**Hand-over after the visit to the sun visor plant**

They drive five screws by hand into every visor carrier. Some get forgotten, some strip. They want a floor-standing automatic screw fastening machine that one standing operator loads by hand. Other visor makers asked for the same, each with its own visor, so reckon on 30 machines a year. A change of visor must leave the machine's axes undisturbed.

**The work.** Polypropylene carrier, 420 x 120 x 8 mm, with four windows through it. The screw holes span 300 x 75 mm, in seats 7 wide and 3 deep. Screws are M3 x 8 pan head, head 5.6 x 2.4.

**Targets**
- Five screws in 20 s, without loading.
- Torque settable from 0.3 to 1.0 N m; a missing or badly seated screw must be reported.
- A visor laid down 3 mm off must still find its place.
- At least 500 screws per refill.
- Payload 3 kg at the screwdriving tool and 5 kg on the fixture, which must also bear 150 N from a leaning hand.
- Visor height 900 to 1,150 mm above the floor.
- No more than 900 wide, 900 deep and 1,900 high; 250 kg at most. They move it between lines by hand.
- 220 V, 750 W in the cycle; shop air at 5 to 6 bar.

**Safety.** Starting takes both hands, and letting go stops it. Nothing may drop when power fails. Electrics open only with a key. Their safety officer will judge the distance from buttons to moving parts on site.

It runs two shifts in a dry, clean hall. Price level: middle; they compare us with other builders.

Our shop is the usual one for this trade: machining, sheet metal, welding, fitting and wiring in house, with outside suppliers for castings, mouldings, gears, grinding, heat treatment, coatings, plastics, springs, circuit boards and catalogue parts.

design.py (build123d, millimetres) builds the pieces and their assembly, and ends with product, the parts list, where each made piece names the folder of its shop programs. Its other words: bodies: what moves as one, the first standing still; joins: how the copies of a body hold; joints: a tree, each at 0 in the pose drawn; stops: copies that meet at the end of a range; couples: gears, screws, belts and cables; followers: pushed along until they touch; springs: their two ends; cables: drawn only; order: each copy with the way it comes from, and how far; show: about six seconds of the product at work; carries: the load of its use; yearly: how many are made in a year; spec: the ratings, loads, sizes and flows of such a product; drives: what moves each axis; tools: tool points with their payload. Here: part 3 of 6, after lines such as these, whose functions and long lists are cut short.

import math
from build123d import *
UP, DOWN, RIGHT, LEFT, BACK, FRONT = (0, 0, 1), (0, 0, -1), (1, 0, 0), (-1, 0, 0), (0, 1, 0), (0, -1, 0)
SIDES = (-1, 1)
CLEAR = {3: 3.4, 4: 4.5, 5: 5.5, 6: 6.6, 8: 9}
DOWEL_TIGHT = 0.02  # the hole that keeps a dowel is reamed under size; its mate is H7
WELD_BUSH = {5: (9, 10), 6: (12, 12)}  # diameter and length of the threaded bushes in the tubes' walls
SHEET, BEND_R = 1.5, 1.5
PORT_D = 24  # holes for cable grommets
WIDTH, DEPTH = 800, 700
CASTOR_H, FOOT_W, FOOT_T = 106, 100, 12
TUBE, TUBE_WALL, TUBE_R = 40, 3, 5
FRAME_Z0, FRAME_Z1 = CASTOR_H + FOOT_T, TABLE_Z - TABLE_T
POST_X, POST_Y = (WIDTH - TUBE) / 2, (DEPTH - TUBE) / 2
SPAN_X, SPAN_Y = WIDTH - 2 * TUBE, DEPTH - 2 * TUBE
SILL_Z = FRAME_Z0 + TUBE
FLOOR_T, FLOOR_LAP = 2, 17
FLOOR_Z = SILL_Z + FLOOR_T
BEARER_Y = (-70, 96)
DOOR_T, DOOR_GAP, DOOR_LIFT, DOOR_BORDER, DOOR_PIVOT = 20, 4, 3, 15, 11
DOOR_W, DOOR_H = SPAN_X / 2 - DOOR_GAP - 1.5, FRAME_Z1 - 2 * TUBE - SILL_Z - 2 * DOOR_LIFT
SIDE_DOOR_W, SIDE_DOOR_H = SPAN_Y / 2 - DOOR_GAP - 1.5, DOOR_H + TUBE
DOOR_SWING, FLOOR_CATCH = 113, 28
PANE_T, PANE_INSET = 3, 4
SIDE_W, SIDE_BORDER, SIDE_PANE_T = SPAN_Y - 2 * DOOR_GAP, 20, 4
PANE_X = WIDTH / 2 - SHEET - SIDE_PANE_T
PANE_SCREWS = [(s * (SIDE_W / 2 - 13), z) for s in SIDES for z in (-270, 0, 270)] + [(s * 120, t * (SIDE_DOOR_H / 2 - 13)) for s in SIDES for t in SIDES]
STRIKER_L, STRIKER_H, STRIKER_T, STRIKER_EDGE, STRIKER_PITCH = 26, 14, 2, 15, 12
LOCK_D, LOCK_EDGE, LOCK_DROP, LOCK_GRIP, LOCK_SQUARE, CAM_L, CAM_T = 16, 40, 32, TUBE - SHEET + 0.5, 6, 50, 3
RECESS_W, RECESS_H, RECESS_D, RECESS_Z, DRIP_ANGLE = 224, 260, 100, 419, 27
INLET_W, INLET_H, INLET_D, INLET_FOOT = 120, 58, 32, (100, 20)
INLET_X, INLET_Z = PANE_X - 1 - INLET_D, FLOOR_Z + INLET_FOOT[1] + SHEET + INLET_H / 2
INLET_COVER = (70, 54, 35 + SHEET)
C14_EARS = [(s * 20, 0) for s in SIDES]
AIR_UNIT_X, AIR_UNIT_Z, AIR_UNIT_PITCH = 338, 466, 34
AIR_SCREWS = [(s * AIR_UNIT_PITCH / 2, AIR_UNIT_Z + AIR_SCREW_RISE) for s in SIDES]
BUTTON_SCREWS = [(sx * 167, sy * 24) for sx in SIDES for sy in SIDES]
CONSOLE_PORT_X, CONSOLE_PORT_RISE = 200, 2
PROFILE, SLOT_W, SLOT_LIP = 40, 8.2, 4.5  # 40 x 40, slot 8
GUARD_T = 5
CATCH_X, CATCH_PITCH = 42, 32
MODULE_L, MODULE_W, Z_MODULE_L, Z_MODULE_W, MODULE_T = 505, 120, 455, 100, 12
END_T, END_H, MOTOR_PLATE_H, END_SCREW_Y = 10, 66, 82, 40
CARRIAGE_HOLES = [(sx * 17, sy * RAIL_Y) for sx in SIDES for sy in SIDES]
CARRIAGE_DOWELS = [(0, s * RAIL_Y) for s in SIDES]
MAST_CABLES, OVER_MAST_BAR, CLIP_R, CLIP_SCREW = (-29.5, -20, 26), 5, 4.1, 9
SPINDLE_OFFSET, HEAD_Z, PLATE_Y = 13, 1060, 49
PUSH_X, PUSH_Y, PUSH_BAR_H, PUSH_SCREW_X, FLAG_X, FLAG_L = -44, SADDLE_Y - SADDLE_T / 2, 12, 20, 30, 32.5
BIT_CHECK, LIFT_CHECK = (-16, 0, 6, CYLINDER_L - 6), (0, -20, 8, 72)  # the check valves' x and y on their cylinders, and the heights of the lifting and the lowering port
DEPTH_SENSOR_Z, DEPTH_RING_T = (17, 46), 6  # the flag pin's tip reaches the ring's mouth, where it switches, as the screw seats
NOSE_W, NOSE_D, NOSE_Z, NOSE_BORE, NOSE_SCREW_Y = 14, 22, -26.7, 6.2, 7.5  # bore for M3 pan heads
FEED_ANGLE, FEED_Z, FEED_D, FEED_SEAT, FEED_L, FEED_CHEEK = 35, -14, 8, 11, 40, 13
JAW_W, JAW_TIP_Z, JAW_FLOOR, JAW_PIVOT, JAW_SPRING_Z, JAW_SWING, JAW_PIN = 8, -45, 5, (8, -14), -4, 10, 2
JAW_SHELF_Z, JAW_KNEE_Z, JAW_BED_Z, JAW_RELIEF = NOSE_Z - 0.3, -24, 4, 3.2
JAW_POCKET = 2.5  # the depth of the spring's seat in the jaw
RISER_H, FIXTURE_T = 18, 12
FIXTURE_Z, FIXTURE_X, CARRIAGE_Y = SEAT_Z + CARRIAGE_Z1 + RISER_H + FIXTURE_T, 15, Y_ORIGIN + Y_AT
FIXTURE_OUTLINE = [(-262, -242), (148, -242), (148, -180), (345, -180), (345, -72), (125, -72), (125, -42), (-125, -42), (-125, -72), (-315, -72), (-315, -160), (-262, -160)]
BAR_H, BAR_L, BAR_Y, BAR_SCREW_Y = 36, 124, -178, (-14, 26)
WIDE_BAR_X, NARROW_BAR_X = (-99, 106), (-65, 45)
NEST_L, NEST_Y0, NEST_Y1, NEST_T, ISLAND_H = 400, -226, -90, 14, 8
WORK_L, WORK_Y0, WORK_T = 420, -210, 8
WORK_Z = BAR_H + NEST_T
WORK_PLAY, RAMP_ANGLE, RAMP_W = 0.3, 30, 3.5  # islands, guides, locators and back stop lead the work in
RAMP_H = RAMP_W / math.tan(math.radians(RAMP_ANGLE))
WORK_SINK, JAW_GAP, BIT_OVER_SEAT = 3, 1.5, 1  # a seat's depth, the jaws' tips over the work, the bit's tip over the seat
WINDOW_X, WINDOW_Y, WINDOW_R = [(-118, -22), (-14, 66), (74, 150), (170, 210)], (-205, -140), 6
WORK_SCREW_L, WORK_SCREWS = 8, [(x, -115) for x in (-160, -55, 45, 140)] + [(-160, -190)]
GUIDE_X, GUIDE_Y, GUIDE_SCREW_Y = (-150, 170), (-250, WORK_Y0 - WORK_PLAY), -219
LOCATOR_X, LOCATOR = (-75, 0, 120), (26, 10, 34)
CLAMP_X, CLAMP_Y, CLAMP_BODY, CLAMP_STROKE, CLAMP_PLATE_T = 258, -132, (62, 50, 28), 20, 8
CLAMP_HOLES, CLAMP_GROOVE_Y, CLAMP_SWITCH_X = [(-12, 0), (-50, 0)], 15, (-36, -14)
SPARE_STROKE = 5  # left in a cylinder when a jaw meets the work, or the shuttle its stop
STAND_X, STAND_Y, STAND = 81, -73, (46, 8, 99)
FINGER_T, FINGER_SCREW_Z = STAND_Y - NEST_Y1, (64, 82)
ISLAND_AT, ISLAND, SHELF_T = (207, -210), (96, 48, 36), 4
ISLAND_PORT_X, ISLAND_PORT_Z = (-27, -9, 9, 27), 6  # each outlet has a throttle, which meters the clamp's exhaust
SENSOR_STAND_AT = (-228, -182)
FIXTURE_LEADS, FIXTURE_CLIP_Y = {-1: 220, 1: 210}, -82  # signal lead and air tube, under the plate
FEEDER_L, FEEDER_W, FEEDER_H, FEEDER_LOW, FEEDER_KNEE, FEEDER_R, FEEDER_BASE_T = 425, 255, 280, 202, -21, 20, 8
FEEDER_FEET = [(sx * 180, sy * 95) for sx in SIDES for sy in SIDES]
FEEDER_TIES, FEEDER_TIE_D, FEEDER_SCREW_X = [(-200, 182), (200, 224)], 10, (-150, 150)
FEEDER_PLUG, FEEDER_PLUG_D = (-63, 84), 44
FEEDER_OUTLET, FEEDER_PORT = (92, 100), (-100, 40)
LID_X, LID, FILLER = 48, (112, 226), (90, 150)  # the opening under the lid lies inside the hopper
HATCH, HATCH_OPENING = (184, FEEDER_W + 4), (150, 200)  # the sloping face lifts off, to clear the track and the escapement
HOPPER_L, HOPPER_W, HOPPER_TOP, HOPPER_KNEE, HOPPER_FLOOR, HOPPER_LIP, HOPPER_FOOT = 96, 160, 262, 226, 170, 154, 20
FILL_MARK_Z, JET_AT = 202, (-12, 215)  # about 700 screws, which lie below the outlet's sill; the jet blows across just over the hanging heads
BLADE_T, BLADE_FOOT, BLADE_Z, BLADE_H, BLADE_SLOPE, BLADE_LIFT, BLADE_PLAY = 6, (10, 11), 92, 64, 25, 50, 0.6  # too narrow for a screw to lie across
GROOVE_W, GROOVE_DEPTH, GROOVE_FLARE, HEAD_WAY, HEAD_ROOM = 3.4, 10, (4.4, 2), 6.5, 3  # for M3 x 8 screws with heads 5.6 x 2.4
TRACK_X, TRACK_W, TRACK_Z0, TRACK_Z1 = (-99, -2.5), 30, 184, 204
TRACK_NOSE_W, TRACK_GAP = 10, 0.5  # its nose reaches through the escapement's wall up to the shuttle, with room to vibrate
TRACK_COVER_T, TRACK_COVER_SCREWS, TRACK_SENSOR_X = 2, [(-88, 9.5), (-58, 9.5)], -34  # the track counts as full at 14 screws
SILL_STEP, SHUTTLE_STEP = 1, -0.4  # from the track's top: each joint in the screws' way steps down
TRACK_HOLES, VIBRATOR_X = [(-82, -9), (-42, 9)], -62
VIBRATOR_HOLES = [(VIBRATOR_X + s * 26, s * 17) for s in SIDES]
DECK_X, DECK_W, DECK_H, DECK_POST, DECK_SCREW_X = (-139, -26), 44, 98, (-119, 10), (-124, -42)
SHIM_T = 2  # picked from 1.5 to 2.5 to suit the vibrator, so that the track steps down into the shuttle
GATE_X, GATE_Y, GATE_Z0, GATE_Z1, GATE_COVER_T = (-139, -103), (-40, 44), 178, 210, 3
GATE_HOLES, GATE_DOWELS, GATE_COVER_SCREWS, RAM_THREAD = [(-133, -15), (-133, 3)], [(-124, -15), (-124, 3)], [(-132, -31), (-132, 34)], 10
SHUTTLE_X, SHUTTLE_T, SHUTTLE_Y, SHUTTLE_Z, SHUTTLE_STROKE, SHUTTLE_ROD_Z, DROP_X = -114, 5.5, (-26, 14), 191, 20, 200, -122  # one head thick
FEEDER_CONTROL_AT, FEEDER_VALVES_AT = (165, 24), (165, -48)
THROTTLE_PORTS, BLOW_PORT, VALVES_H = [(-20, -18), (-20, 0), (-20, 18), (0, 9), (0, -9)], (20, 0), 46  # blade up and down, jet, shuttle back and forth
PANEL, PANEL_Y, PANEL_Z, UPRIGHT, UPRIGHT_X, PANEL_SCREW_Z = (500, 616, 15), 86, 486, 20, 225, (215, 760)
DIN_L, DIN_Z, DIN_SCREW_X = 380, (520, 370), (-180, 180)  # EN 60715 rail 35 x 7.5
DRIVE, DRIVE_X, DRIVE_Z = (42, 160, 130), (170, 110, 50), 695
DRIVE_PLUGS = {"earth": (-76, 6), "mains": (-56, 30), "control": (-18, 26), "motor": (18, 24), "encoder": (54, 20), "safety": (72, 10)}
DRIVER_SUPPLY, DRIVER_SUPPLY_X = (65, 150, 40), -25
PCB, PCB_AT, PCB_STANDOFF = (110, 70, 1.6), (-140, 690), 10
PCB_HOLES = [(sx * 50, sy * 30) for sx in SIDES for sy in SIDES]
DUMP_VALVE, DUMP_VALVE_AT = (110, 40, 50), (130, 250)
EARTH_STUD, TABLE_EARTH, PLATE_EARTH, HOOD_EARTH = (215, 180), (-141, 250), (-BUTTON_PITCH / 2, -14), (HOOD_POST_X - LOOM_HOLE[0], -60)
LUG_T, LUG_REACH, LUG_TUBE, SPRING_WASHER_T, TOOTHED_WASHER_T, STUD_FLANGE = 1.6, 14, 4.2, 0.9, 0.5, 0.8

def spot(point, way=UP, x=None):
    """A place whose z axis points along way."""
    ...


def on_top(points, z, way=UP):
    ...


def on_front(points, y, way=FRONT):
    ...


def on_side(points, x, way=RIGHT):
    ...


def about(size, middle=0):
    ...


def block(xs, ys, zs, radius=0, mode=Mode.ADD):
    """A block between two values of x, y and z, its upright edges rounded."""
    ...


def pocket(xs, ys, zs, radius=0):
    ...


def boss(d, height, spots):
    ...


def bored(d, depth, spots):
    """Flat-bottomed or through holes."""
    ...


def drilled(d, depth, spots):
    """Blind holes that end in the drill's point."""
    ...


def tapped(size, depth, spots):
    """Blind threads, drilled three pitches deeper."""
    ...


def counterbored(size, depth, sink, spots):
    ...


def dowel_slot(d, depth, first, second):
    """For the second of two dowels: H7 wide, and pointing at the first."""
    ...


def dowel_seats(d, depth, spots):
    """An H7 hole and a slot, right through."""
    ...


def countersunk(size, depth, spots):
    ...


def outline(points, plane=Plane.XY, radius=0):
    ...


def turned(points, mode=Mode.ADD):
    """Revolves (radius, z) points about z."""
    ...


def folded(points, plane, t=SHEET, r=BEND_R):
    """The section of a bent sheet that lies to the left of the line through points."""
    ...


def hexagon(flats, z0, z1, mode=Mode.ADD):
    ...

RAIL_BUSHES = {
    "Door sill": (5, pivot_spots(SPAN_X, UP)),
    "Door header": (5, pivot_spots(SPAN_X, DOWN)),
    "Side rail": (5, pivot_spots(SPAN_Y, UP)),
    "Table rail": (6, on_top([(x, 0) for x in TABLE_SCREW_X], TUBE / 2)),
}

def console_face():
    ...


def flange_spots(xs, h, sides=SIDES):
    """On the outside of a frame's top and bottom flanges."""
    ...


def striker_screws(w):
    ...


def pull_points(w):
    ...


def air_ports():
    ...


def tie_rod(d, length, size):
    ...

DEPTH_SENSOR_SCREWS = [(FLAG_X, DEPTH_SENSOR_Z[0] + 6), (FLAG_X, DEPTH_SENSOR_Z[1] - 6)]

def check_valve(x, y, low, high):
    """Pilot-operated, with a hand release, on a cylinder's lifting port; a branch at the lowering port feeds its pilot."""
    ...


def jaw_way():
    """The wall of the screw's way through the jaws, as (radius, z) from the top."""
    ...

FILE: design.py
def make_nose_jaw():
    pivot_z = JAW_PIVOT[1]
    side = [(0.05, JAW_TIP_Z), (3.5, JAW_TIP_Z), (NOSE_D / 2, JAW_KNEE_Z), (NOSE_D / 2, 0), (7.5, 0), (7.5, -7), (JAW_FLOOR + 0.3, pivot_z + 1), (JAW_FLOOR, pivot_z - 5), (JAW_FLOOR, JAW_SHELF_Z), (0.05, JAW_SHELF_Z)]
    with BuildPart() as jaw:
        extrude(outline(side, Plane.YZ), amount=JAW_W / 2, both=True)
        bored(JAW_RELIEF, JAW_W, on_side([(JAW_FLOOR, JAW_SHELF_Z + JAW_RELIEF / 2)], JAW_W / 2))
        turned([(0, JAW_SHELF_Z), *jaw_way(), (0, JAW_TIP_Z)], Mode.SUBTRACT)
        bored(JAW_PIN + 0.2, JAW_W, on_side([JAW_PIVOT], JAW_W / 2))
        bored(3.5, JAW_POCKET, on_front([(0, JAW_SPRING_Z)], 7.5))
    return jaw.part


def make_depth_sensor():
    with BuildPart() as sensor:
        block(about(13, FLAG_X), (PUSH_Y + 5, PLATE_Y), DEPTH_SENSOR_Z, 1)
        block(about(13, FLAG_X), (PUSH_Y - 9, PLATE_Y), (DEPTH_SENSOR_Z[0], DEPTH_SENSOR_Z[0] + DEPTH_RING_T), 1)
        bored(7, 30, on_top([(FLAG_X, PUSH_Y)], DEPTH_SENSOR_Z[1]))
        bored(3, 8, on_front(DEPTH_SENSOR_SCREWS, PLATE_Y, BACK))
    return sensor.part


def make_head_valve():
    with BuildPart() as valve:  # in the Z motor plate's frame
        block((-18, END_T), (-Z_MODULE_W / 2 - 18, -Z_MODULE_W / 2), (-78, -20), 2)
        block((-16, 4), (-Z_MODULE_W / 2 - 17, -Z_MODULE_W / 2 - 1), (-20, 12), 2)  # coil
        bored(3.2, 18, on_front([(END_T / 2, z) for z in (-62, -32)], -Z_MODULE_W / 2 - 18))
    return valve.part


# ---------------------------------------------------------------- fixture


def fixture_points(points):
    """Where points of the Y carriage lie on the fixture."""
    return [(-y, CARRIAGE_Y + x) for x, y in points]


def nest_screws():
    return [(x, BAR_Y + y) for x in WIDE_BAR_X + NARROW_BAR_X for y in BAR_SCREW_Y]


def clamp_place(side):
    """A clamp's frame: x points at the work."""
    return spot((FIXTURE_X + side * CLAMP_X, CLAMP_Y, 0), UP, (-side, 0, 0))


SHELF_SCREWS = [(ISLAND_AT[0] + s * 36, -170) for s in SIDES]
ISLAND_SCREWS = [(ISLAND_AT[0] + s * 42, ISLAND_AT[1]) for s in SIDES]
ISLAND_PORTS = [spot((x, ISLAND[1] / 2, ISLAND_PORT_Z), BACK, RIGHT) for x in ISLAND_PORT_X]
SILENCERS = [(ISLAND_AT[0] + x, ISLAND_AT[1] - 10) for x in (-24, 4)]
CLIP_SCREWS = [(x - s * CLIP_SCREW, FIXTURE_CLIP_Y) for s, x in FIXTURE_LEADS.items()]
STAND_SCREWS = [(STAND_X + s * 14, STAND_Y + STAND[1] / 2) for s in SIDES]
SENSOR_STAND_SCREWS = [(SENSOR_STAND_AT[0] + x, SENSOR_STAND_AT[1]) for x in (-14, -3)]


def make_fixture_plate():
    with BuildPart() as plate:
        extrude(outline(FIXTURE_OUTLINE, radius=8), amount=-FIXTURE_T)
        countersunk(5, FIXTURE_T, on_top(fixture_points(CARRIAGE_HOLES), 0))
        dowel_seats(4, FIXTURE_T, on_top(fixture_points(CARRIAGE_DOWELS), 0))
        bored(5, FIXTURE_T, on_top(nest_screws(), 0) + [clamp_place(s) * p for s in SIDES for p in on_top(CLAMP_HOLES, 0)])
        bored(4, FIXTURE_T, on_top(SHELF_SCREWS + SENSOR_STAND_SCREWS + CLIP_SCREWS, 0))
        countersunk(4, FIXTURE_T, on_top(STAND_SCREWS, -FIXTURE_T, DOWN))
    return plate.part


def make_riser():
    with BuildPart() as riser:
        block(about(70), about(12), (0, RISER_H))
        bored(CLEAR[5], RISER_H, on_top({(x, 0) for x, _ in CARRIAGE_HOLES}, RISER_H))
        bored(4.2, RISER_H, [Pos(0, 0, RISER_H)])
    return riser.part


def support_bar(width):
    with BuildPart() as bar:
        block(about(width), about(BAR_L), (0, BAR_H))
        bored(CLEAR[5], BAR_H, on_top([(0, y) for y in BAR_SCREW_Y], BAR_H))
    return bar.part


def make_wide_bar():
    return support_bar(32)


def make_narrow_bar():
    return support_bar(25)


def make_nest():
    with BuildPart() as nest:
        block(about(NEST_L, FIXTURE_X), (NEST_Y0, NEST_Y1), (BAR_H, WORK_Z), 4)
        for x0, x1 in WINDOW_X:  # islands that locate the work by its windows
            with BuildSketch(Plane.XY.offset(WORK_Z + ISLAND_H - RAMP_H), mode=Mode.PRIVATE) as island:
                with Locations(((x0 + x1) / 2, sum(WINDOW_Y) / 2)):
                    RectangleRounded(x1 - x0 - 2 * WORK_PLAY, WINDOW_Y[1] - WINDOW_Y[0] - 2 * WORK_PLAY, WINDOW_R)
            extrude(island.sketch, amount=RAMP_H - ISLAND_H)
            extrude(island.sketch, amount=RAMP_H, taper=RAMP_ANGLE)
            pocket((x0 + 8, x1 - 8), about(10, sum(WINDOW_Y) / 2), (WORK_Z, WORK_Z + ISLAND_H), 4)
        counterbored(5, NEST_T + ISLAND_H, ISLAND_H + 5, on_top(nest_screws(), WORK_Z + ISLAND_H))
        bored(7, NEST_T, on_top(WORK_SCREWS, WORK_Z))  # stray screws fall through
        bored(4, NEST_T, on_top([(x, GUIDE_SCREW_Y) for x in GUIDE_X], WORK_Z))
        tapped(4, 14, on_front([(x + s * 6, BAR_H + NEST_T / 2) for x in LOCATOR_X for s in SIDES], NEST_Y1, BACK))
    return nest.part


def make_front_guide():
    with BuildPart() as guide:  # hooks over the nest's edge; its ramp leads the work in
        y0, y1 = GUIDE_Y
        extrude(outline([(y0, BAR_H + 2), (NEST_Y0, BAR_H + 2), (NEST_Y0, WORK_Z), (y1, WORK_Z), (y1, WORK_Z + 9 - RAMP_H), (y1 - RAMP_W, WORK_Z + 9), (y0 + 14, WORK_Z + 9), (y0, WORK_Z - 4)], Plane.YZ), amount=6, both=True)
        bored(CLEAR[4], 9, on_top([(0, GUIDE_SCREW_Y)], WORK_Z + 9))
    return guide.part


def ramp(y, top):
    """A lead-in along the top edge of a face that looks to the front."""
    extrude(outline([(y, top - RAMP_H), (y + RAMP_W, top), (y, top)], Plane.YZ), amount=NEST_L, both=True, mode=Mode.SUBTRACT)


def make_locator():
    w, t, h = LOCATOR
    with BuildPart() as locator:
        block(about(w), (0, t), (0, h))
        fillet(locator.edges().filter_by(Axis.Y).group_by(Axis.Z)[-1], 10)
        ramp(0, h)
        bored(CLEAR[4], t, on_front([(s * 6, NEST_T / 2) for s in SIDES], 0))
    return locator.part


def make_workpiece():
    with BuildPart() as work:
        block(about(WORK_L, FIXTURE_X), (WORK_Y0, NEST_Y1), (0, WORK_T), 22)
        for xs in WINDOW_X:
            pocket(xs, WINDOW_Y, (0, WORK_T), WINDOW_R)
        for y in (-131, -99):
            pocket((-110, 150), about(5, y), (WORK_T - 3, WORK_T), 2)
        for x, y0, y1 in ((-130, -188, -66), (162, -184, -118)):  # guide rods
            boss(8, y1 - y0, on_front([(x, WORK_T + 3)], y1))
        boss(20, 6, on_top([(196, -112)], WORK_T))
        bored(2.5, WORK_T, on_top(WORK_SCREWS, WORK_T))
        bored(7, WORK_SINK, on_top(WORK_SCREWS, WORK_T))
    return work.part


def make_clamp_riser():
    with BuildPart() as riser:
        block((2 - CLAMP_BODY[0], 0), about(CLAMP_BODY[1]), (0, BAR_H))
        bored(CLEAR[5], BAR_H, on_top(CLAMP_HOLES, BAR_H))
    return riser.part


CLAMP_RODS = [(s * 14, BAR_H + CLAMP_BODY[2] / 2) for s in SIDES]
CLAMP_JAW_SCREWS = [(s * 6, WORK_Z - 6) for s in SIDES]


def make_clamp_cylinder():
    length, w, h = CLAMP_BODY
    with BuildPart() as body:
        block((-length - 6, 0), about(w), (BAR_H, BAR_H + h))
        for s in SIDES:  # sensor grooves
            pocket((-length - 6, 0), about(4, s * CLAMP_GROOVE_Y), (BAR_H + h - 4, BAR_H + h))
        counterbored(5, h, 8, on_top(CLAMP_HOLES, BAR_H + h))
        bored(6.1, 14, on_side(CLAMP_RODS, 0))
        bored(12, CLAMP_STROKE + SPARE_STROKE + 10, on_side(CLAMP_RODS, -14))
        boss(8, 8, on_side(CLAMP_RODS, -length - 6, LEFT))  # push-in fittings
    return body.part


def make_clamp_switch():
    top = BAR_H + CLAMP_BODY[2]
    with BuildPart() as switch:  # in the cylinder's groove; it reports the clamp shut
        block(CLAMP_SWITCH_X, about(4, CLAMP_GROOVE_Y), (top - 4, top))
    return switch.part


def make_clamp_slide():
    _, w, h = CLAMP_BODY
    with BuildPart() as slide:
        block((3, 3 + CLAMP_PLATE_T), about(w - 2), (BAR_H + 1, BAR_H + h - 1))
        boss(6, CLAMP_STROKE + SPARE_STROKE + 17, on_side(CLAMP_RODS, 3, LEFT))
        boss(11.9, 10, on_side(CLAMP_RODS, -14 - CLAMP_STROKE - SPARE_STROKE, LEFT))
        bored(4, CLAMP_PLATE_T, on_side(CLAMP_JAW_SCREWS, 3 + CLAMP_PLATE_T))
    return slide.part


def make_clamp_jaw():
    back, face, lip = 3 + CLAMP_PLATE_T, CLAMP_X - WORK_L / 2 - CLAMP_STROKE, WORK_Z + WORK_T + 0.4
    with BuildPart() as jaw:  # its lip reaches over the work
        extrude(outline([(back, BAR_H + 1), (face, BAR_H + 1), (face, lip), (face + 8, lip), (face + 10, lip + 1), (face + 10, lip + 5), (face + 4, lip + 10), (back, lip + 10)], Plane.XZ), amount=20, both=True)
        counterbored(4, face - back, 7, on_side(CLAMP_JAW_SCREWS, face))
    return jaw.part


def make_finger_stand():
    w, t, h = STAND
    with BuildPart() as stand:
        block(about(w), (0, t), (0, h))
        tapped(4, 11, on_top([(s * 14, t / 2) for s in SIDES], 0, DOWN))
        bored(CLEAR[4], t, on_front([(0, z) for z in FINGER_SCREW_Z] + [(s * 15, h - 9) for s in SIDES], 0))
    return stand.part


def make_back_stop():
    z0, z1 = WORK_Z + 2, STAND[2] - 1
    half = [(8, z0), (16, z0 + 16), (5, z1)]
    with BuildPart() as finger:
        extrude(outline(half + [(-x, z) for x, z in half[::-1]], Plane.XZ), amount=FINGER_T)
        ramp(-FINGER_T, z1)
        tapped(4, 10, on_front([(0, z) for z in FINGER_SCREW_Z], 0, BACK))
    return finger.part


def make_sensor_stand():
    with BuildPart() as stand:
        extrude(outline([(-20, 0), (20, 0), (20, WORK_Z + 14), (6, WORK_Z + 14), (6, 12), (-20, 12)], Plane.XZ), amount=8, both=True)
        fillet(stand.edges().filter_by(Axis.Y).sort_by_distance((6, 0, 12))[0], 3.5)
        counterbored(4, 12, 4.5, on_top([(x - SENSOR_STAND_AT[0], 0) for x, _ in SENSOR_STAND_SCREWS], 12))
        bored(8, 14, on_side([(0, WORK_Z + WORK_T / 2)], 20))  # M8 x 1
    return stand.part


def make_part_sensor():
    with BuildPart() as sensor:  # its lock nut seats on z = 0
        boss(8, 36, [Pos(0, 0, -18)])
        hexagon(13, 0, 4)
    return sensor.part


def make_valve_shelf():
    with BuildPart() as shelf:
        block(about(ISLAND[0] + 12, ISLAND_AT[0]), (ISLAND_AT[1] - 28, -162), (0, SHELF_T), 3)
        bored(CLEAR[4], SHELF_T, on_top(SHELF_SCREWS, SHELF_T))
        bored(CLEAR[4], SHELF_T, on_top(ISLAND_SCREWS, SHELF_T))
        bored(15, SHELF_T, on_top(SILENCERS, SHELF_T))
    return shelf.part


def make_valve_island():
    length, depth, h = ISLAND
    with BuildPart() as island:
        block(about(length), about(depth), (0, 12), 2)
        for x in (-24, 0, 24):
            block(about(20, x), about(depth - 6), (12, h - 14), 1)
            block(about(16, x), (-depth / 2, -4), (h - 14, h - 7), 1)
        bored(CLEAR[4], 12, on_top([(s * 42, 0) for s in SIDES], 12))
        bored(5, 6, ISLAND_PORTS)
    return island.part


def make_silencers():
    with BuildPart() as silencers:
        boss(12, 20, on_top([(x - ISLAND_AT[0], y - ISLAND_AT[1]) for x, y in SILENCERS], -20))
    return silencers.part


# ---------------------------------------------------------------- feeder

FEEDER_INSIDE = FEEDER_W - 2 * SHEET
FEEDER_LINE = [(FEEDER_L / 2, 0), (FEEDER_L / 2, FEEDER_H), (FEEDER_KNEE, FEEDER_H), (-FEEDER_L / 2, FEEDER_LOW), (-FEEDER_L / 2, 0)]
FEEDER_SIDE_SCREWS = [(x, FEEDER_BASE_T / 2) for x in FEEDER_SCREW_X]
HOPPER_SCREWS = [(HOPPER_L / 2 + s * (HOPPER_L / 2 + HOPPER_FOOT - 7), t * 60) for s in SIDES for t in SIDES]
LIFT_SCREWS = [(HOPPER_L / 2 + s * 10, s * 10) for s in SIDES]
FEEDER_BOX_SCREWS = [(x + s * 36, y) for x, y in (FEEDER_CONTROL_AT, FEEDER_VALVES_AT) for s in SIDES]
LIFT_SHOULDER, LIFT_STUD = BLADE_Z - FEEDER_BASE_T - 4, 10
DECK_Z, BLADE_L = FEEDER_BASE_T + DECK_H, HOPPER_L - 2 * BLADE_PLAY

VIBRATOR_Z, TRACK_TIP = DECK_Z + SHIM_T, SHUTTLE_X + SHUTTLE_T / 2 + TRACK_GAP
HATCH_PLACE = Pos(FEEDER_KNEE, 0, FEEDER_H) * Rot(0, -math.degrees(math.atan2(FEEDER_H - FEEDER_LOW, FEEDER_KNEE + FEEDER_L / 2)), 0) * Pos(-HATCH[0] / 2 - 6, 0, 0)
BLADE_TOP = [(BLADE_L / 2, BLADE_H + BLADE_L * math.tan(math.radians(BLADE_SLOPE))), (-BLADE_L / 2, BLADE_H)]


def make_feeder_base():
    t = FEEDER_BASE_T
    with BuildPart() as base:
        block(about(FEEDER_L - 2 * SHEET - 1), about(FEEDER_INSIDE), (0, t), 2)
        bored(6, t, on_top(FEEDER_FEET, t))
        bored(4, t, on_top(HOPPER_SCREWS + FEEDER_BOX_SCREWS, t))
        bored(CLEAR[4], t, on_top(LIFT_SCREWS + [(x, 0) for x in DECK_SCREW_X], t))
        tapped(3, 8, on_front(FEEDER_SIDE_SCREWS, -FEEDER_INSIDE / 2) + on_front(FEEDER_SIDE_SCREWS, FEEDER_INSIDE / 2, BACK))
    return base.part


def make_feeder_shell():
    with BuildPart() as shell:
        extrude(folded(FEEDER_LINE, Plane.XZ, r=FEEDER_R), amount=FEEDER_INSIDE / 2, both=True)
        pocket(about(FILLER[0], LID_X), about(FILLER[1]), about(8, FEEDER_H), 6)
        with BuildSketch(Plane(HATCH_PLACE)):
            RectangleRounded(*HATCH_OPENING, 6)
        extrude(amount=2 * SHEET, both=True, mode=Mode.SUBTRACT)
        bored(PORT_D, SHEET, on_side([FEEDER_PORT], FEEDER_L / 2))
        pocket(about(8, FEEDER_L / 2), about(22, FEEDER_OUTLET[0]), about(36, FEEDER_OUTLET[1]))
    return shell.part


def make_feeder_side():
    with BuildPart() as side:
        extrude(outline(FEEDER_LINE, Plane.XZ), amount=SHEET)
        fillet(side.edges().filter_by(Axis.Y).sort_by(Axis.Z)[2:], FEEDER_R + SHEET)
        bored(CLEAR[3], SHEET, on_front(FEEDER_SIDE_SCREWS, -SHEET))
        bored(CLEAR[4], SHEET, on_front(FEEDER_TIES, -SHEET))
        bored(FEEDER_PLUG_D, SHEET, on_front([FEEDER_PLUG], -SHEET))
    return side.part


def make_feeder_plug():
    r = FEEDER_PLUG_D / 2
    with BuildPart() as plug:
        turned([(0, 1), (r - 2, 1), (r - 2, 2), (r + 3, 2), (r + 3, 0), (r, 0), (r, -SHEET), (r + 0.6, -SHEET), (r - 1, -5), (r - 2, -5), (r - 2, -1), (0, -1)])
        block(about(34), about(8), (1, 4), 3)
    return plug.part


def make_feeder_tie():
    return tie_rod(FEEDER_TIE_D, FEEDER_INSIDE, 4)


def plugged_lid(size, opening):
    block(about(size[0]), about(size[1]), (0, 2), 4)
    block(about(opening[0] - 1), about(opening[1] - 1), (-4, 0), 6)


def make_feeder_lid():
    with BuildPart() as lid:
        plugged_lid(LID, FILLER)
        Hole(12.5)
    return lid.part


def make_feeder_hatch():
    with BuildPart() as hatch:
        plugged_lid(HATCH, HATCH_OPENING)
    return hatch.part


def hopper_wall(outlet):
    with BuildPart() as wall:  # its inside lies on x = 0
        extrude(folded([(-HOPPER_FOOT, FEEDER_BASE_T), (0, FEEDER_BASE_T), (0, HOPPER_TOP)], Plane.XZ), amount=HOPPER_W / 2 + 5, both=True)
        if outlet:  # open to the top, so that the blade has nothing to pinch a screw against
            sill = TRACK_Z1 + SILL_STEP
            pocket(about(8), about(GROOVE_W + 0.5), (TRACK_Z1 - GROOVE_DEPTH, sill))
            pocket(about(8), about(HEAD_WAY + 0.5), (sill, HOPPER_TOP))
            bored(CLEAR[5], SHEET, on_side([JET_AT], 0))
        else:
            for s in SIDES:
                pocket(about(8), about(20, s * 22), about(2, FILL_MARK_Z))
        bored(CLEAR[4], SHEET, on_top(HOPPER_SCREWS[:2], FEEDER_BASE_T + SHEET))
    return wall.part


def make_hopper_wall():
    return hopper_wall(True)


def make_hopper_back():
    return hopper_wall(False)


def make_hopper_chute():
    lip = BLADE_T / 2 + BLADE_PLAY
    with BuildPart() as chute:
        extrude(folded([(HOPPER_W / 2, HOPPER_TOP), (HOPPER_W / 2, HOPPER_KNEE), (lip, HOPPER_FLOOR), (lip, HOPPER_LIP)], Plane.YZ), amount=HOPPER_L / 2, both=True)
    return chute.part


def make_lift_blade():
    with BuildPart() as blade:
        extrude(outline([(-BLADE_L / 2, 0), (BLADE_L / 2, 0), *BLADE_TOP], Plane.XZ), amount=BLADE_T / 2, both=True)
        extrude(outline(BLADE_TOP + [(x, z - GROOVE_DEPTH) for x, z in BLADE_TOP[::-1]], Plane.XZ), amount=GROOVE_W / 2, both=True, mode=Mode.SUBTRACT)
        block(about(BLADE_L), about(BLADE_FOOT[0]), (0, BLADE_FOOT[1]))
        tapped(6, 7.5, [spot((0, 0, 0), DOWN)])
    return blade.part


def make_lift_cylinder():
    with BuildPart() as body:
        block(about(29), about(29), (0, 80), 3)
        bored(4, 8, on_top([(s * 10, s * 10) for s in SIDES], 0, DOWN))
        bored(8.1, 12, [Pos(0, 0, 80)])
        bored(16, BLADE_LIFT + 10, [Pos(0, 0, 68)])
        boss(8, 10, on_front([(0, 8), (0, 72)], -14.5))
        check_valve(*LIFT_CHECK)
    return body.part


def make_lift_piston():
    shoulder = LIFT_SHOULDER
    with BuildPart() as piston:
        turned([(0, 8), (7.95, 8), (7.95, 18), (4, 18), (4, shoulder), (3, shoulder), (3, shoulder + LIFT_STUD), (0, shoulder + LIFT_STUD)])
    return piston.part


def make_feeder_deck():
    (x0, x1), (post_x, post_y) = DECK_X, DECK_POST
    with BuildPart() as deck:  # one block carries the vibrator and, on its post, the escapement
        extrude(outline([(x0, FEEDER_BASE_T), (x1, FEEDER_BASE_T), (x1, DECK_Z), (post_x, DECK_Z), (post_x, GATE_Z0), (x0, GATE_Z0)], Plane.XZ), amount=DECK_W / 2, both=True)
        fillet(deck.edges().filter_by(Axis.Y).sort_by_distance((post_x, 0, DECK_Z))[0], 11)
        pocket(DECK_X, (post_y, DECK_W), (DECK_Z, GATE_Z0))  # the hose's way
        tapped(4, 14, on_top([(x, 0) for x in DECK_SCREW_X], FEEDER_BASE_T, DOWN))
        tapped(4, 10, on_top(VIBRATOR_HOLES, DECK_Z) + on_top(GATE_HOLES, GATE_Z0))
        drilled(4 - DOWEL_TIGHT, 8, on_top(GATE_DOWELS, GATE_Z0))
    return deck.part


def make_vibrator_shim():
    with BuildPart() as shim:
        block(about(68, VIBRATOR_X), about(DECK_W), (0, SHIM_T), 3)
        bored(CLEAR[4], SHIM_T, on_top(VIBRATOR_HOLES, SHIM_T))
    return shim.part


def make_vibrator():
    with BuildPart() as vibrator:  # foot, magnet, two leaning leaf springs and the table
        block(about(68, VIBRATOR_X), about(44), (VIBRATOR_Z, VIBRATOR_Z + 6), 3)
        block(about(60, VIBRATOR_X), about(24), (VIBRATOR_Z + 6, VIBRATOR_Z + 24))
        block(about(30, VIBRATOR_X + 3), about(24), (VIBRATOR_Z + 24, TRACK_Z0 - 18), 3)
        block(about(72, VIBRATOR_X + 5), about(26), (TRACK_Z0 - 12, TRACK_Z0))
        for x in (VIBRATOR_X - 29, VIBRATOR_X + 27):
            extrude(outline([(x, VIBRATOR_Z + 24), (x + 2, VIBRATOR_Z + 24), (x + 11, TRACK_Z0 - 12), (x + 9, TRACK_Z0 - 12)], Plane.XZ), amount=11, both=True)
        bored(CLEAR[4], 6, on_top(VIBRATOR_HOLES, VIBRATOR_Z + 6))
        bored(4, 10, on_top(TRACK_HOLES, TRACK_Z0))
    return vibrator.part


def screw_groove(x0, x1):
    """The groove in which screws hang by their heads; it is flared at x1, where they come in."""
    (flare, length), w = GROOVE_FLARE, GROOVE_W / 2
    half = [(x0, w), (x1 - length, w), (x1, flare / 2)]
    extrude(outline(half + [(x, -y) for x, y in half[::-1]], Plane.XY.offset(TRACK_Z1 - GROOVE_DEPTH)), amount=2 * GROOVE_DEPTH, mode=Mode.SUBTRACT)


def make_track():
    with BuildPart() as track:
        block(TRACK_X, about(TRACK_W), (TRACK_Z0, TRACK_Z1))
        block((TRACK_TIP, TRACK_X[0]), about(TRACK_NOSE_W), (TRACK_Z0, TRACK_Z1))
        fillet(track.edges().filter_by(Axis.Z).sort_by_distance((TRACK_X[0], 0, TRACK_Z1))[:2], 3.2)
        pocket((TRACK_TIP, TRACK_X[0]), about(TRACK_W), (TRACK_Z0, SHUTTLE_Z + 1))
        screw_groove(TRACK_TIP, TRACK_X[1])
        counterbored(4, TRACK_Z1 - TRACK_Z0, 6, on_top(TRACK_HOLES, TRACK_Z1))
        tapped(4, 7, on_top(TRACK_COVER_SCREWS, TRACK_Z1))
    return track.part


def make_track_cover():
    near, far, start = TRACK_NOSE_W / 2, TRACK_W / 2, TRACK_X[1] - 8
    with BuildPart() as cover:  # keeps the heads from riding up; its slanted end turns aside what doesn't hang
        extrude(outline([(TRACK_TIP, -near), (start - 16, -near), (start, near), (start, far), (TRACK_X[0], far), (TRACK_X[0], near - 1), (TRACK_TIP, near - 1)], radius=1), amount=TRACK_COVER_T)
        bored(CLEAR[4], TRACK_COVER_T, on_top(TRACK_COVER_SCREWS, TRACK_COVER_T))
        bored(5, TRACK_COVER_T, on_top([(TRACK_SENSOR_X, 0)], TRACK_COVER_T))  # M5 x 0.5
    return cover.part


def make_track_sensor():
    with BuildPart() as sensor:  # its lock nut seats on z = 0
        boss(5, 25, [Pos(0, 0, -TRACK_COVER_T)])
        hexagon(7, 0, 2.5)
    return sensor.part


def make_thumb_screw():
    with BuildPart() as screw:
        turned([(0, -10), (1.5, -10), (2, -9.5), (2, 0), (5.5, 0), (6, 0.5), (6, 3.5), (5.5, 4), (0, 4)])
    return screw.part


def make_escapement():
    with BuildPart() as gate:
        block(GATE_X, GATE_Y, (GATE_Z0, GATE_Z1))
        pocket(about(SHUTTLE_T + 0.3, SHUTTLE_X), (SHUTTLE_Y[0] - 4, SHUTTLE_Y[1] + SHUTTLE_STROKE + 4), (SHUTTLE_Z, GATE_Z1), 2.7)
        pocket((SHUTTLE_X, GATE_X[1]), about(TRACK_NOSE_W + 2 * TRACK_GAP), (SHUTTLE_Z, GATE_Z1))
        pocket((DROP_X - HEAD_WAY / 2, SHUTTLE_X), about(HEAD_WAY, SHUTTLE_STROKE), (SHUTTLE_Z, GATE_Z1), 3)
        bored(NOSE_BORE, SHUTTLE_Z - GATE_Z0, on_top([(DROP_X, SHUTTLE_STROKE)], SHUTTLE_Z))
        bored(FEED_D, 9, on_top([(DROP_X, SHUTTLE_STROKE)], GATE_Z0, DOWN))  # takes the outlet tube
        bored(5, GATE_X[1] - SHUTTLE_X, on_side([(SHUTTLE_STROKE, SHUTTLE_ROD_Z)], GATE_X[1]))  # blow port
        bored(6, RAM_THREAD, on_front([(SHUTTLE_X, SHUTTLE_ROD_Z)], GATE_Y[0]))  # the cylinder's nose
        bored(4, 9, on_front([(SHUTTLE_X, SHUTTLE_ROD_Z)], GATE_Y[1], BACK))  # the stop screw
        pocket(about(15, SHUTTLE_X), (GATE_Y[0] + RAM_THREAD, GATE_Y[0] + RAM_THREAD + 6.5), (SHUTTLE_Z, GATE_Z1), 3)  # the tap's run-out
        counterbored(4, GATE_Z1 - GATE_Z0, 10, on_top(GATE_HOLES, GATE_Z1))
        dowels = on_top(GATE_DOWELS[::-1], GATE_Z0, DOWN)
        drilled(4, 7, dowels[:1])  # H7
        dowel_slot(4, 7, *dowels)
        tapped(4, 9, on_top(GATE_COVER_SCREWS, GATE_Z1))
    return gate.part


def make_escapement_cover():
    with BuildPart() as cover:
        block(GATE_X, GATE_Y, (0, GATE_COVER_T), 2)
        bored(CLEAR[4], GATE_COVER_T, on_top(GATE_COVER_SCREWS, GATE_COVER_T))
    return cover.part


def make_shuttle():
    with BuildPart() as shuttle:
        block(about(SHUTTLE_T, SHUTTLE_X), SHUTTLE_Y, (SHUTTLE_Z + 0.1, GATE_Z1 - 0.2))
        screw_groove(*about(SHUTTLE_T, SHUTTLE_X))
        pocket(about(SHUTTLE_T, SHUTTLE_X), about(HEAD_WAY + 0.5), (TRACK_Z1 + SHUTTLE_STEP, GATE_Z1))
        tapped(3, 8, on_front([(SHUTTLE_X, SHUTTLE_ROD_Z)], SHUTTLE_Y[0]))
    return shuttle.part


def make_shuttle_cylinder():
    with BuildPart() as body:  # the nose points down from z = 0
        turned([(0, -8), (3, -8), (3, 0), (7, 0), (7, 51), (0, 51)])
        bored(6, SHUTTLE_STROKE + SPARE_STROKE + 8, [Pos(0, 0, 43)])
        bored(3.1, 20, [Pos(0, 0, 11)])
    return body.part


def make_shuttle_piston():
    shoulder = GATE_Y[0] - SHUTTLE_Y[0]
    with BuildPart() as piston:
        turned([(0, shoulder - 6), (1.5, shoulder - 6), (1.5, 35), (2.95, 35), (2.95, 43), (0, 43)])
    return piston.part


def make_blow_fitting():
    with BuildPart() as fitting:
        hexagon(8, 0, 14)
        boss(5, 4, [Pos(0, 0, -4)])
        Hole(1.25)
        bored(4, 10, [Pos(0, 0, 14)])
    return fitting.part


def make_clearing_jet():
    with BuildPart() as jet:  # its hexagon seats on z = 0; it blows along +x
        hexagon(8, 0, 12)
        turned([(0, -15), (2, -15), (2, -8), (2.5, -8), (2.5, 0), (0, 0)])
        bored(2, 26, [Pos(0, 0, 12)])
        bored(4, 8, [Pos(0, 0, 12)])
        bored(1.2, 2, on_side([(0, -12)], 2))
    return jet.part


def air_trimmer(d, height, knob):
    """It is screwed into a valve's outlet on z = 0; the tube leaves at its top."""
    with BuildPart() as trimmer:
        turned([(0, -4), (2.5, -4), (2.5, 0), (d / 2, 0), (d / 2, height - 8), (4, height - 8), (4, height), (0, height)])
        boss(knob, d / 2 + knob, on_front([(0, height / 2 - 3)], 0))
        Hole(1.25)
        bored(4, 7, [Pos(0, 0, height)])
    return trimmer.part


def flanged_box(length, depth, height, hole=CLEAR[4]):
    """A case with two mounting ears along x."""
    block(about(length + 24), about(depth), (0, 2), 3)
    block(about(length), about(depth), (2, height), 2)
    bored(hole, 2, on_top([(s * (length / 2 + 6), 0) for s in SIDES], 2))


def make_feeder_control():
    with BuildPart() as control:
        flanged_box(60, 56, 70)
        boss(16, 10, [Pos(12, 0, 70)])
        block((-22, -8), about(20), (70, 74))
    return control.part


def make_feeder_valves():
    with BuildPart() as valves:
        flanged_box(60, 60, 20)
        for x in (-20, 0, 20):
            block(about(18, x), about(56), (20, VALVES_H), 2)
        bored(5, 6, on_top([*THROTTLE_PORTS, BLOW_PORT], VALVES_H))
    return valves.part


# ---------------------------------------------------------------- electrics

DRIVE_SCREWS = [(x, DRIVE_Z + s * (DRIVE[1] / 2 + 6)) for x in DRIVE_X for s in SIDES]
SUPPLY_SCREWS = [(DRIVER_SUPPLY_X, DRIVE_Z + s * (DRIVER_SUPPLY[1] / 2 + 6)) for s in SIDES]
DUMP_SCREWS = [(DUMP_VALVE_AT[0] + s * (DUMP_VALVE[0] / 2 + 6), DUMP_VALVE_AT[1]) for s in SIDES]
PANEL_BOLTS = [(s * UPRIGHT_X, z) for s in SIDES for z in PANEL_SCREW_Z]
DIN_SCREWS = [(x, z) for x in DIN_SCREW_X for z in DIN_Z]
PCB_POSTS = [(PCB_AT[0] + x, PCB_AT[1] + z) for x, z in PCB_HOLES]
# On the DIN rails: width, height, depth, x, rail
DIN_UNITS = {
    "PLC": (150, 90, 80, -95, 0),
    "Safety relay": (45, 100, 110, 20, 0),
    "Control supply": (40, 125, 113, 80, 0),
    "Terminal row": (50, 50, 45, 145, 0),
    "Earth bar": (100, 50, 45, -105, 1),
    "Brake relay": (16, 80, 70, -32, 1),
    "Contactor": (45, 80, 85, 10, 1),
    "Mains filter": (45, 90, 70, 80, 1),
    "Breaker": (36, 80, 70, 145, 1),
}


def make_electrical_board():
    w, h, t = PANEL
    with BuildPart() as board:  # its back lies on y = 0
        block(about(w), (-t, 0), about(h, PANEL_Z))
        bored(CLEAR[5], t, on_front(PANEL_BOLTS, -t))
        tapped(4, 10.2, on_front(DRIVE_SCREWS + SUPPLY_SCREWS + DUMP_SCREWS + DIN_SCREWS, 0, BACK))
        tapped(3, 8, on_front(PCB_POSTS, 0, BACK))
    return board.part


def make_din_rail():
    half = [(13.5, 0), (13.5, 6.5), (17.5, 6.5), (17.5, 7.5), (12.5, 7.5), (12.5, 1)]
    with BuildPart() as rail:
        extrude(outline(half + [(-y, z) for y, z in half[::-1]], Plane.YZ), amount=DIN_L / 2, both=True)
        bored(CLEAR[4], 1, on_top([(x, 0) for x in DIN_SCREW_X], 1))
    return rail.part


def make_din_unit(name):
    w, h, depth = DIN_UNITS[name][:3]
    with BuildPart() as unit:  # z = 0 at the board; its foot snaps behind the rail's lips
        block(about(w), about(h), (4, depth - 16), 1)
        block(about(w), about(h / 2), (depth - 16, depth), 1)
        pocket(about(w), about(35.1), (6.5, 7.5))
        pocket(about(w), about(34), (4, 6.5))
        for s in SIDES:  # terminals
            pocket(about(w - 6), about(6, s * 3 * h / 8), (depth - 20, depth - 16))
    return unit.part


def make_servo_drive():
    w, h, depth = DRIVE
    with BuildPart() as drive:
        flanged_box(h, w, depth)
        for z in range(20, 80, 12):  # heat sink
            pocket(about(h), (w / 2 - 8, w / 2), (z, z + 7))
        for x, length in DRIVE_PLUGS.values():
            block(about(length, x), about(14), (depth, depth + 12))
    return drive.part


def make_driver_supply():
    with BuildPart() as supply:
        flanged_box(DRIVER_SUPPLY[1], DRIVER_SUPPLY[0], DRIVER_SUPPLY[2])
        boss(16, 12, on_top([(s * 55, 0) for s in (-1, 0, 1)], DRIVER_SUPPLY[2]))
    return supply.part


def make_dump_valve():
    with BuildPart() as valve:
        flanged_box(*DUMP_VALVE)
        boss(13, 10, on_top([(x, 0) for x in (-42, -21, 0, 21, 42)], DUMP_VALVE[2]))
    return valve.part


def make_interface_board():
    with BuildPart() as board:
        block(about(PCB[0]), about(PCB[1]), (0, PCB[2]))
        bored(3.2, PCB[2], on_top(PCB_HOLES, PCB[2]))
    return board.part


# ---------------------------------------------------------------- where each copy stands, and the order of assembly

# Screws on the modules, the head and the feeder that have no locking nut go in with medium thread locker.
places, bodies, joins, joints, stops, couples, drives, springs, followers = {}, {"frame": []}, [], [], [], [], [], [], []
lugs = {}


class Unit:
    """Something that is built as one. Places and directions are given in its own frame."""

    def __init__(self, name, place=Location(), body="frame", steps=None):
        self.name, self.place, self.body, self.steps = name, place, body, [] if steps is None else steps

    def point(self, *p):
        return [round(v, 3) for v in (self.place * Pos(*p)).position]

    def way(self, v):
        return [round(c, 5) for c in (self.place * Pos(*v)).position - self.place.position]

    def within(self, place=Location(), body=None):
        """Goes on building the same thing, in another frame or on another body."""
        return Unit(self.name, self.place * place, body or self.body, self.steps)

    def aside(self, name, place=Location(), body=None):
        return Unit(name, self.place * place, body or self.body)

    def copy(self, piece, place=Location(), body=None):
        places.setdefault(piece, []).append(self.place * place)
        name = f"{piece}-{len(places[piece])}"
        bodies.setdefault(body or self.body, []).append(name)
        return name

    def step(self, names, way=UP, travel=60, path=None):
        move = {"path": [self.way(leg) for leg in path]} if path else {"from": self.way(way), "travel": travel}
        self.steps.append({"put": names, **(move if self.steps else {})})
        return names

    def put(self, piece, spots=(Location(),), way=UP, travel=60, body=None, path=None):
        return self.step([self.copy(piece, s, body) for s in spots], way, travel, path)

    def one(self, piece, place=Location(), way=UP, travel=60, body=None, path=None):
        return self.put(piece, [place], way, travel, body, path)[0]

    def drive_in(self, piece, spots, body=None, travel=None):
        """Screws, nuts, pins and plugs: each comes in along its own z axis."""
        names, ways = [], {}
        for s in spots:
            names.append(self.copy(piece, s, body))
            ways.setdefault(tuple(round(c, 5) for c in Plane(s).z_dir), []).append(names[-1])
        length = piece.rpartition("x")[2]
        for way, batch in ways.items():
            self.step(batch, way, travel or (int(length) if length.isdigit() else 12) + 8)
        return names

    def slot_nuts(self, spots, piece="Slot nut"):
        """Hammer nuts under points on a profile's face; each spot's x runs along the slot."""
        for s in spots:
            here = self.within(s * Pos(0, 0, -SLOT_LIP))
            here.one(piece, travel=20)
            self.steps[-1]["turn"] = {"at": here.point(0, 0, 0), "axis": here.way(UP), "angle": 90}

    def mount(self, unit, way=UP, travel=100, path=None):
        self.steps.append({"group": unit.name, "steps": unit.steps})
        self.step(["@" + unit.name], way, travel, path)

    def joint(self, name, kind, moves, at, axis, span=None, **more):
        joints.append({"name": name, "type": kind, "on": self.body, "moves": moves, "at": self.point(*at), "axis": self.way(axis), **({"range": list(span)} if span else {}), **more})


def join(kind, first, *others):
    joins.extend([first, other, kind] for other in others)


def copies(piece, shape):
    return [place * shape for place in places[piece]]


def air_drive(joint, cylinder, piston, area):
    """A cylinder at 5 bar, and 6 at most; area in mm2."""
    drives.append({"joint": joint, "by": [cylinder, piston], "rated": round(0.5 * area), "peak": round(0.6 * area), "speed": 300})


CONSOLE_PLACE = Pos(0, -DEPTH / 2, FRAME_Z1)
SIDE_PLACE = spot((WIDTH / 2, 0, SILL_Z + DOOR_LIFT + SIDE_DOOR_H / 2), LEFT, FRONT)
INLET_PLACE = spot((INLET_X, 0, INLET_Z), RIGHT, BACK)


def clinched(unit, piece, spots, way):
    """A sheet gets its nuts, and is then fitted."""
    bench = unit.aside(f"{piece} with nuts")
    sheet = bench.one(piece)
    join("press", sheet, *bench.drive_in("Clinch nut M3", spots, travel=4))
    unit.mount(bench, way, 40)
    return sheet


def earth_point(name, unit, fastener):
    """One lug on bare metal, with a fastener of its own; the wire leaves along x."""
    for piece, z in (("Toothed washer", 0), ("Earth lug", TOOTHED_WASHER_T), ("Spring washer", TOOTHED_WASHER_T + LUG_T), (fastener, TOOTHED_WASHER_T + LUG_T + SPRING_WASHER_T)):
        unit.drive_in(piece, [Pos(0, 0, z)])
    lugs[name] = [unit.point(LUG_REACH + out, 0, TOOTHED_WASHER_T + LUG_TUBE / 2) for out in (12, 0)]


def weld_base(base):
    """MAG welded in a jig; floor and console are stitched on."""
    low, high = FRAME_Z0 + TUBE / 2, FRAME_Z1 - TUBE / 2
    corners = [(sx, sy) for sx in SIDES for sy in SIDES]
    posts = dict(zip(corners, base.put("Base post", [spot((sx * POST_X, sy * POST_Y, (FRAME_Z0 + FRAME_Z1) / 2), (sy, 0, 0), UP) for sx, sy in corners])))
    floor = base.one("Floor", Pos(0, 0, SILL_Z), DOWN)
    for piece, z in (("Door sill", low), ("Table rail", high), ("Door header", high - TUBE)):
        for s in SIDES:
            join("weld", base.one(piece, spot((0, s * POST_Y, z), UP, (-s, 0, 0)), (0, s, 0)), posts[-1, s], posts[1, s])
    rails = {}
    for s in SIDES:
        for z, place in ((low, spot((s * POST_X, 0, low), UP, (0, s, 0))), (high, spot((s * POST_X, 0, high), DOWN, (0, -s, 0)))):
            rails[s, z] = base.one("Side rail", place, (s, 0, 0))
            join("weld", rails[s, z], posts[s, -1], posts[s, 1])
    for y in BEARER_Y:
        join("weld", base.one("Bearer", Pos(0, y, low), DOWN), rails[-1, low], rails[1, low])
    for piece, (size, spots) in RAIL_BUSHES.items():
        for k, place in enumerate(places[piece], 1):  # dressed flush; the threads are chased after welding
            join("weld", f"{piece}-{k}", *base.within(place).drive_in("Pivot bush" if size == 5 else "Table bush", [s * Pos(0, 0, -WELD_BUSH[size][1]) for s in spots]))
    feet = [(sx * (WIDTH - FOOT_W) / 2, sy * (DEPTH - FOOT_W) / 2) for sx, sy in corners]
    for corner, plate in zip(corners, base.put("Foot plate", on_top(feet, CASTOR_H), DOWN)):
        join("weld", plate, posts[corner])
    join("weld", floor, rails[-1, low], rails[1, low], "Door sill-1", "Door sill-2")
    uprights = base.put("Upright", [spot((s * UPRIGHT_X, PANEL_Y + UPRIGHT / 2, (FLOOR_Z + FRAME_Z1 - TUBE) / 2), LEFT, UP) for s in SIDES], UP, 750)
    bearer = base.one("Bearer", Pos(0, BEARER_Y[1], high))
    join("weld", bearer, rails[-1, high], rails[1, high], *uprights)
    join("weld", floor, *uprights)
    join("weld", base.one("Air bracket", way=BACK), uprights[1])
    foot = base.one("Inlet foot", spot((INLET_X + 2, 0, FLOOR_Z + INLET_FOOT[1] / 2), UP, BACK))
    join("weld", foot, floor, base.one("Inlet box", INLET_PLACE))
    front = base.within(CONSOLE_PLACE)
    console = clinched(front, "Console", [console_face() * s for s in on_top(BUTTON_SCREWS, -SHEET, DOWN)], FRONT)
    join("weld", console, "Table rail-1", "Door header-1")
    for s in SIDES:
        join("weld", console, front.one("Console end", spot((s * (WIDTH / 2 - TUBE_R + SHEET / 2) - SHEET / 2, 0, 0), RIGHT, BACK), (s, 0, 0)))
    for x, y in feet:
        castor = base.within(spot((x, y, 0), UP, (-x, 0, 0)))
        castor.step([castor.copy("Castor " + part) for part in ("body", "ring", "pad", "wheel")], DOWN, 30)
    join("snap", base.one("Header grommet", spot((CONSOLE_PORT_X, TUBE - DEPTH / 2, high - TUBE + CONSOLE_PORT_RISE), BACK), BACK), "Door header-1")
    base.drive_in("Button screw M4x12", on_top([EARTH_STUD], SILL_Z, DOWN))
    earth_point("floor", base.within(spot((*EARTH_STUD, FLOOR_Z), UP, LEFT)), "Nut M4")


def pin_panel(wall, panel, pivots, height, fixed=False):
    """A door is kept on its washer by the lower screw's head, and has 3 of air under the header; a fixed panel is screwed down. The screws go in from inside, by a ball-end driver."""
    wall.put("Pivot washer", on_top(pivots, 0), FRONT)
    wall.mount(panel, FRONT, 130)
    lower = ("Button screw M5x12", DOOR_LIFT + SHEET, UP) if fixed else ("Lower pivot screw", 0, UP)
    for x, y in pivots:
        for piece, z, way in (lower, ("Pivot screw", height + 2 * DOOR_LIFT, DOWN)):
            wall.one(piece, spot((x, y, z), way), path=[(0, 0, 20 * way[2]), (-math.copysign(30, x), 50, 0), (0, 0, 800 - z)])


def fit_inlet(machine):
    inlet, depth = machine.within(INLET_PLACE), INLET_COVER[2]
    inlet.one("Mains inlet", Pos(0, 0, SHEET))
    inlet.drive_in("Cap screw M3x12", on_top(C14_EARS, SHEET + 3))
    inlet.drive_in("Inlet pillar", on_top(C14_EARS, 0, DOWN))
    cover = inlet.one("Inlet cover", Pos(0, 0, -depth), DOWN)
    inlet.drive_in("Button screw M3x6", on_top(C14_EARS, -depth, DOWN))
    join("snap", inlet.drive_in("Twin grommet", [spot((0, 0, -depth), DOWN, RIGHT)])[0], cover)


def fit_side(machine):
    """The right pane is screwed to its frame. Its solvent-cemented recess bears no load: the air unit is screwed through it to the steel bracket."""
    side = machine.aside("right pane")
    pane = side.one("Side pane", SIDE_PLACE * Pos(0, 0, SHEET))
    walls = side.put("Recess side", [spot((PANE_X, s * (RECESS_W + GUARD_T) / 2 + GUARD_T / 2, RECESS_Z), FRONT, UP) for s in SIDES], LEFT)
    shelves = side.put("Recess shelf", [spot((PANE_X, 0, RECESS_Z + s * (RECESS_H + GUARD_T) / 2 - GUARD_T / 2), UP, BACK) for s in SIDES], LEFT, 120)
    join("glue", side.one("Recess shelf", Pos(PANE_X - 5, 0, RECESS_Z - RECESS_H / 2) * Rot(0, DRIP_ANGLE, 0) * Rot(0, 0, 90), LEFT, 120), *walls)
    back = side.one("Recess back", spot((PANE_X - RECESS_D, 0, RECESS_Z), LEFT, FRONT), LEFT)
    join("glue", pane, *walls, *shelves)
    join("glue", back, *walls, *shelves)
    frame = side.within(SIDE_PLACE)
    frame.one("Side frame", way=DOWN)
    frame.drive_in("Button screw M4x12", on_top(PANE_SCREWS, 0, DOWN))
    frame.drive_in("Washer M4", on_top(PANE_SCREWS, SHEET + SIDE_PANE_T))
    frame.drive_in("Locking nut M4", on_top(PANE_SCREWS, SHEET + SIDE_PANE_T + 0.8))
    wall = machine.within(Rot(0, 0, 90) * Pos(0, -WIDTH / 2, SILL_Z))
    pin_panel(wall, side, [(s * (SIDE_W / 2 - DOOR_PIVOT), DOOR_PIVOT) for s in SIDES], SIDE_DOOR_H, fixed=True)
    air = machine.aside("air unit", Pos(AIR_UNIT_X, 0, AIR_UNIT_Z))
    air.one("Air unit")
    air.drive_in("Air fitting", air_ports())
    air.drive_in("Air gauge", on_side([(0, -8)], 31))
    machine.mount(air, RIGHT, 120)
    machine.drive_in("Button screw M5x12", on_side(AIR_SCREWS, PANE_X - RECESS_D + 2))


def hang_base_doors(machine):
    """The front doors open on the feeder. The rear and side doors open on the electrics, and need a key."""
    for side, turn, out, span, w, h, frame_piece, pane_piece in (
        ("front", 0, DEPTH, SPAN_X, DOOR_W, DOOR_H, "Door frame", "Door pane"),
        ("rear", 180, DEPTH, SPAN_X, DOOR_W, DOOR_H, "Door frame", "Rear door pane"),
        ("side", -90, WIDTH, SPAN_Y, SIDE_DOOR_W, SIDE_DOOR_H, "Side door frame", "Side door pane"),
    ):
        wall, locked = machine.within(Rot(0, 0, turn) * Pos(0, -out / 2, SILL_Z)), side != "front"
        catch = wall.within(spot((0, DOOR_T + FLOOR_CATCH, FLOOR_T), UP, LEFT))
        catch.one("Floor catch")
        ears = [(t * CATCH_PITCH / 2, 0) for t in SIDES]
        catch.drive_in("Button screw M5x12", on_top(ears, 2))
        catch.drive_in("Nut M5", on_top(ears, -FLOOR_T, DOWN))
        for s, hand in zip(SIDES, ("left", "right")):
            name, key, pivot = f"{side} door {hand}", f"{side} lock {hand}", (s * (span / 2 - DOOR_GAP - DOOR_PIVOT), DOOR_PIVOT)
            door = wall.aside(name, spot((s * (span / 2 - DOOR_GAP - w / 2), 0, DOOR_LIFT + h / 2), BACK, (-s, 0, 0)), name)
            frame = door.one(frame_piece)
            join("glue", frame, door.one(pane_piece, spot((0, 0, SHEET + PANE_T * (s < 0)), (0, 0, s), RIGHT)))  # acrylic foam tape, its thickness left out
            door.one("Door striker", spot((w / 2 - STRIKER_EDGE, s * (SHEET - h / 2), 0), (0, s, 0), (-s, 0, 0)))
            door.drive_in("Button screw M3x6", flange_spots(striker_screws(w), h, [-s]))
            door.drive_in("Door pull", on_top(pull_points(w), SHEET, DOWN))
            door.drive_in("Nut M4", on_top(pull_points(w), SHEET + PANE_T))
            lock = door.within(spot((w / 2 - LOCK_EDGE, s * (h / 2 - LOCK_DROP), SHEET), DOWN, (0, s, 0)))
            if locked:
                parts = lock.step([lock.copy("Door lock"), lock.copy("Lock core", body=key)])
                lock.drive_in("Door lock nut", [spot((0, 0, -PANE_T), DOWN)], travel=50)
                lock.joint(key, "hinge", key, (0, 0, -LOCK_GRIP / 2), (0, 0, -s), (0, 90), holds_by=parts)
            pin_panel(wall, door, [pivot], h)
            if locked:  # the cam catches behind the rail over the door
                cam = machine.within(lock.place * spot((0, 0, -LOCK_GRIP), DOWN, RIGHT), key)
                cam.one("Lock cam", travel=20)
                cam.drive_in("Button screw M4x8", [Pos(0, 0, CAM_T)])
            wall.joint(name, "hinge", name, (*pivot, DOOR_LIFT), (0, 0, s), (0, DOOR_SWING), holds_by="hand", **({"after": {key: 90}} if locked else {}))  # free when open, held shut by the floor catch's magnet
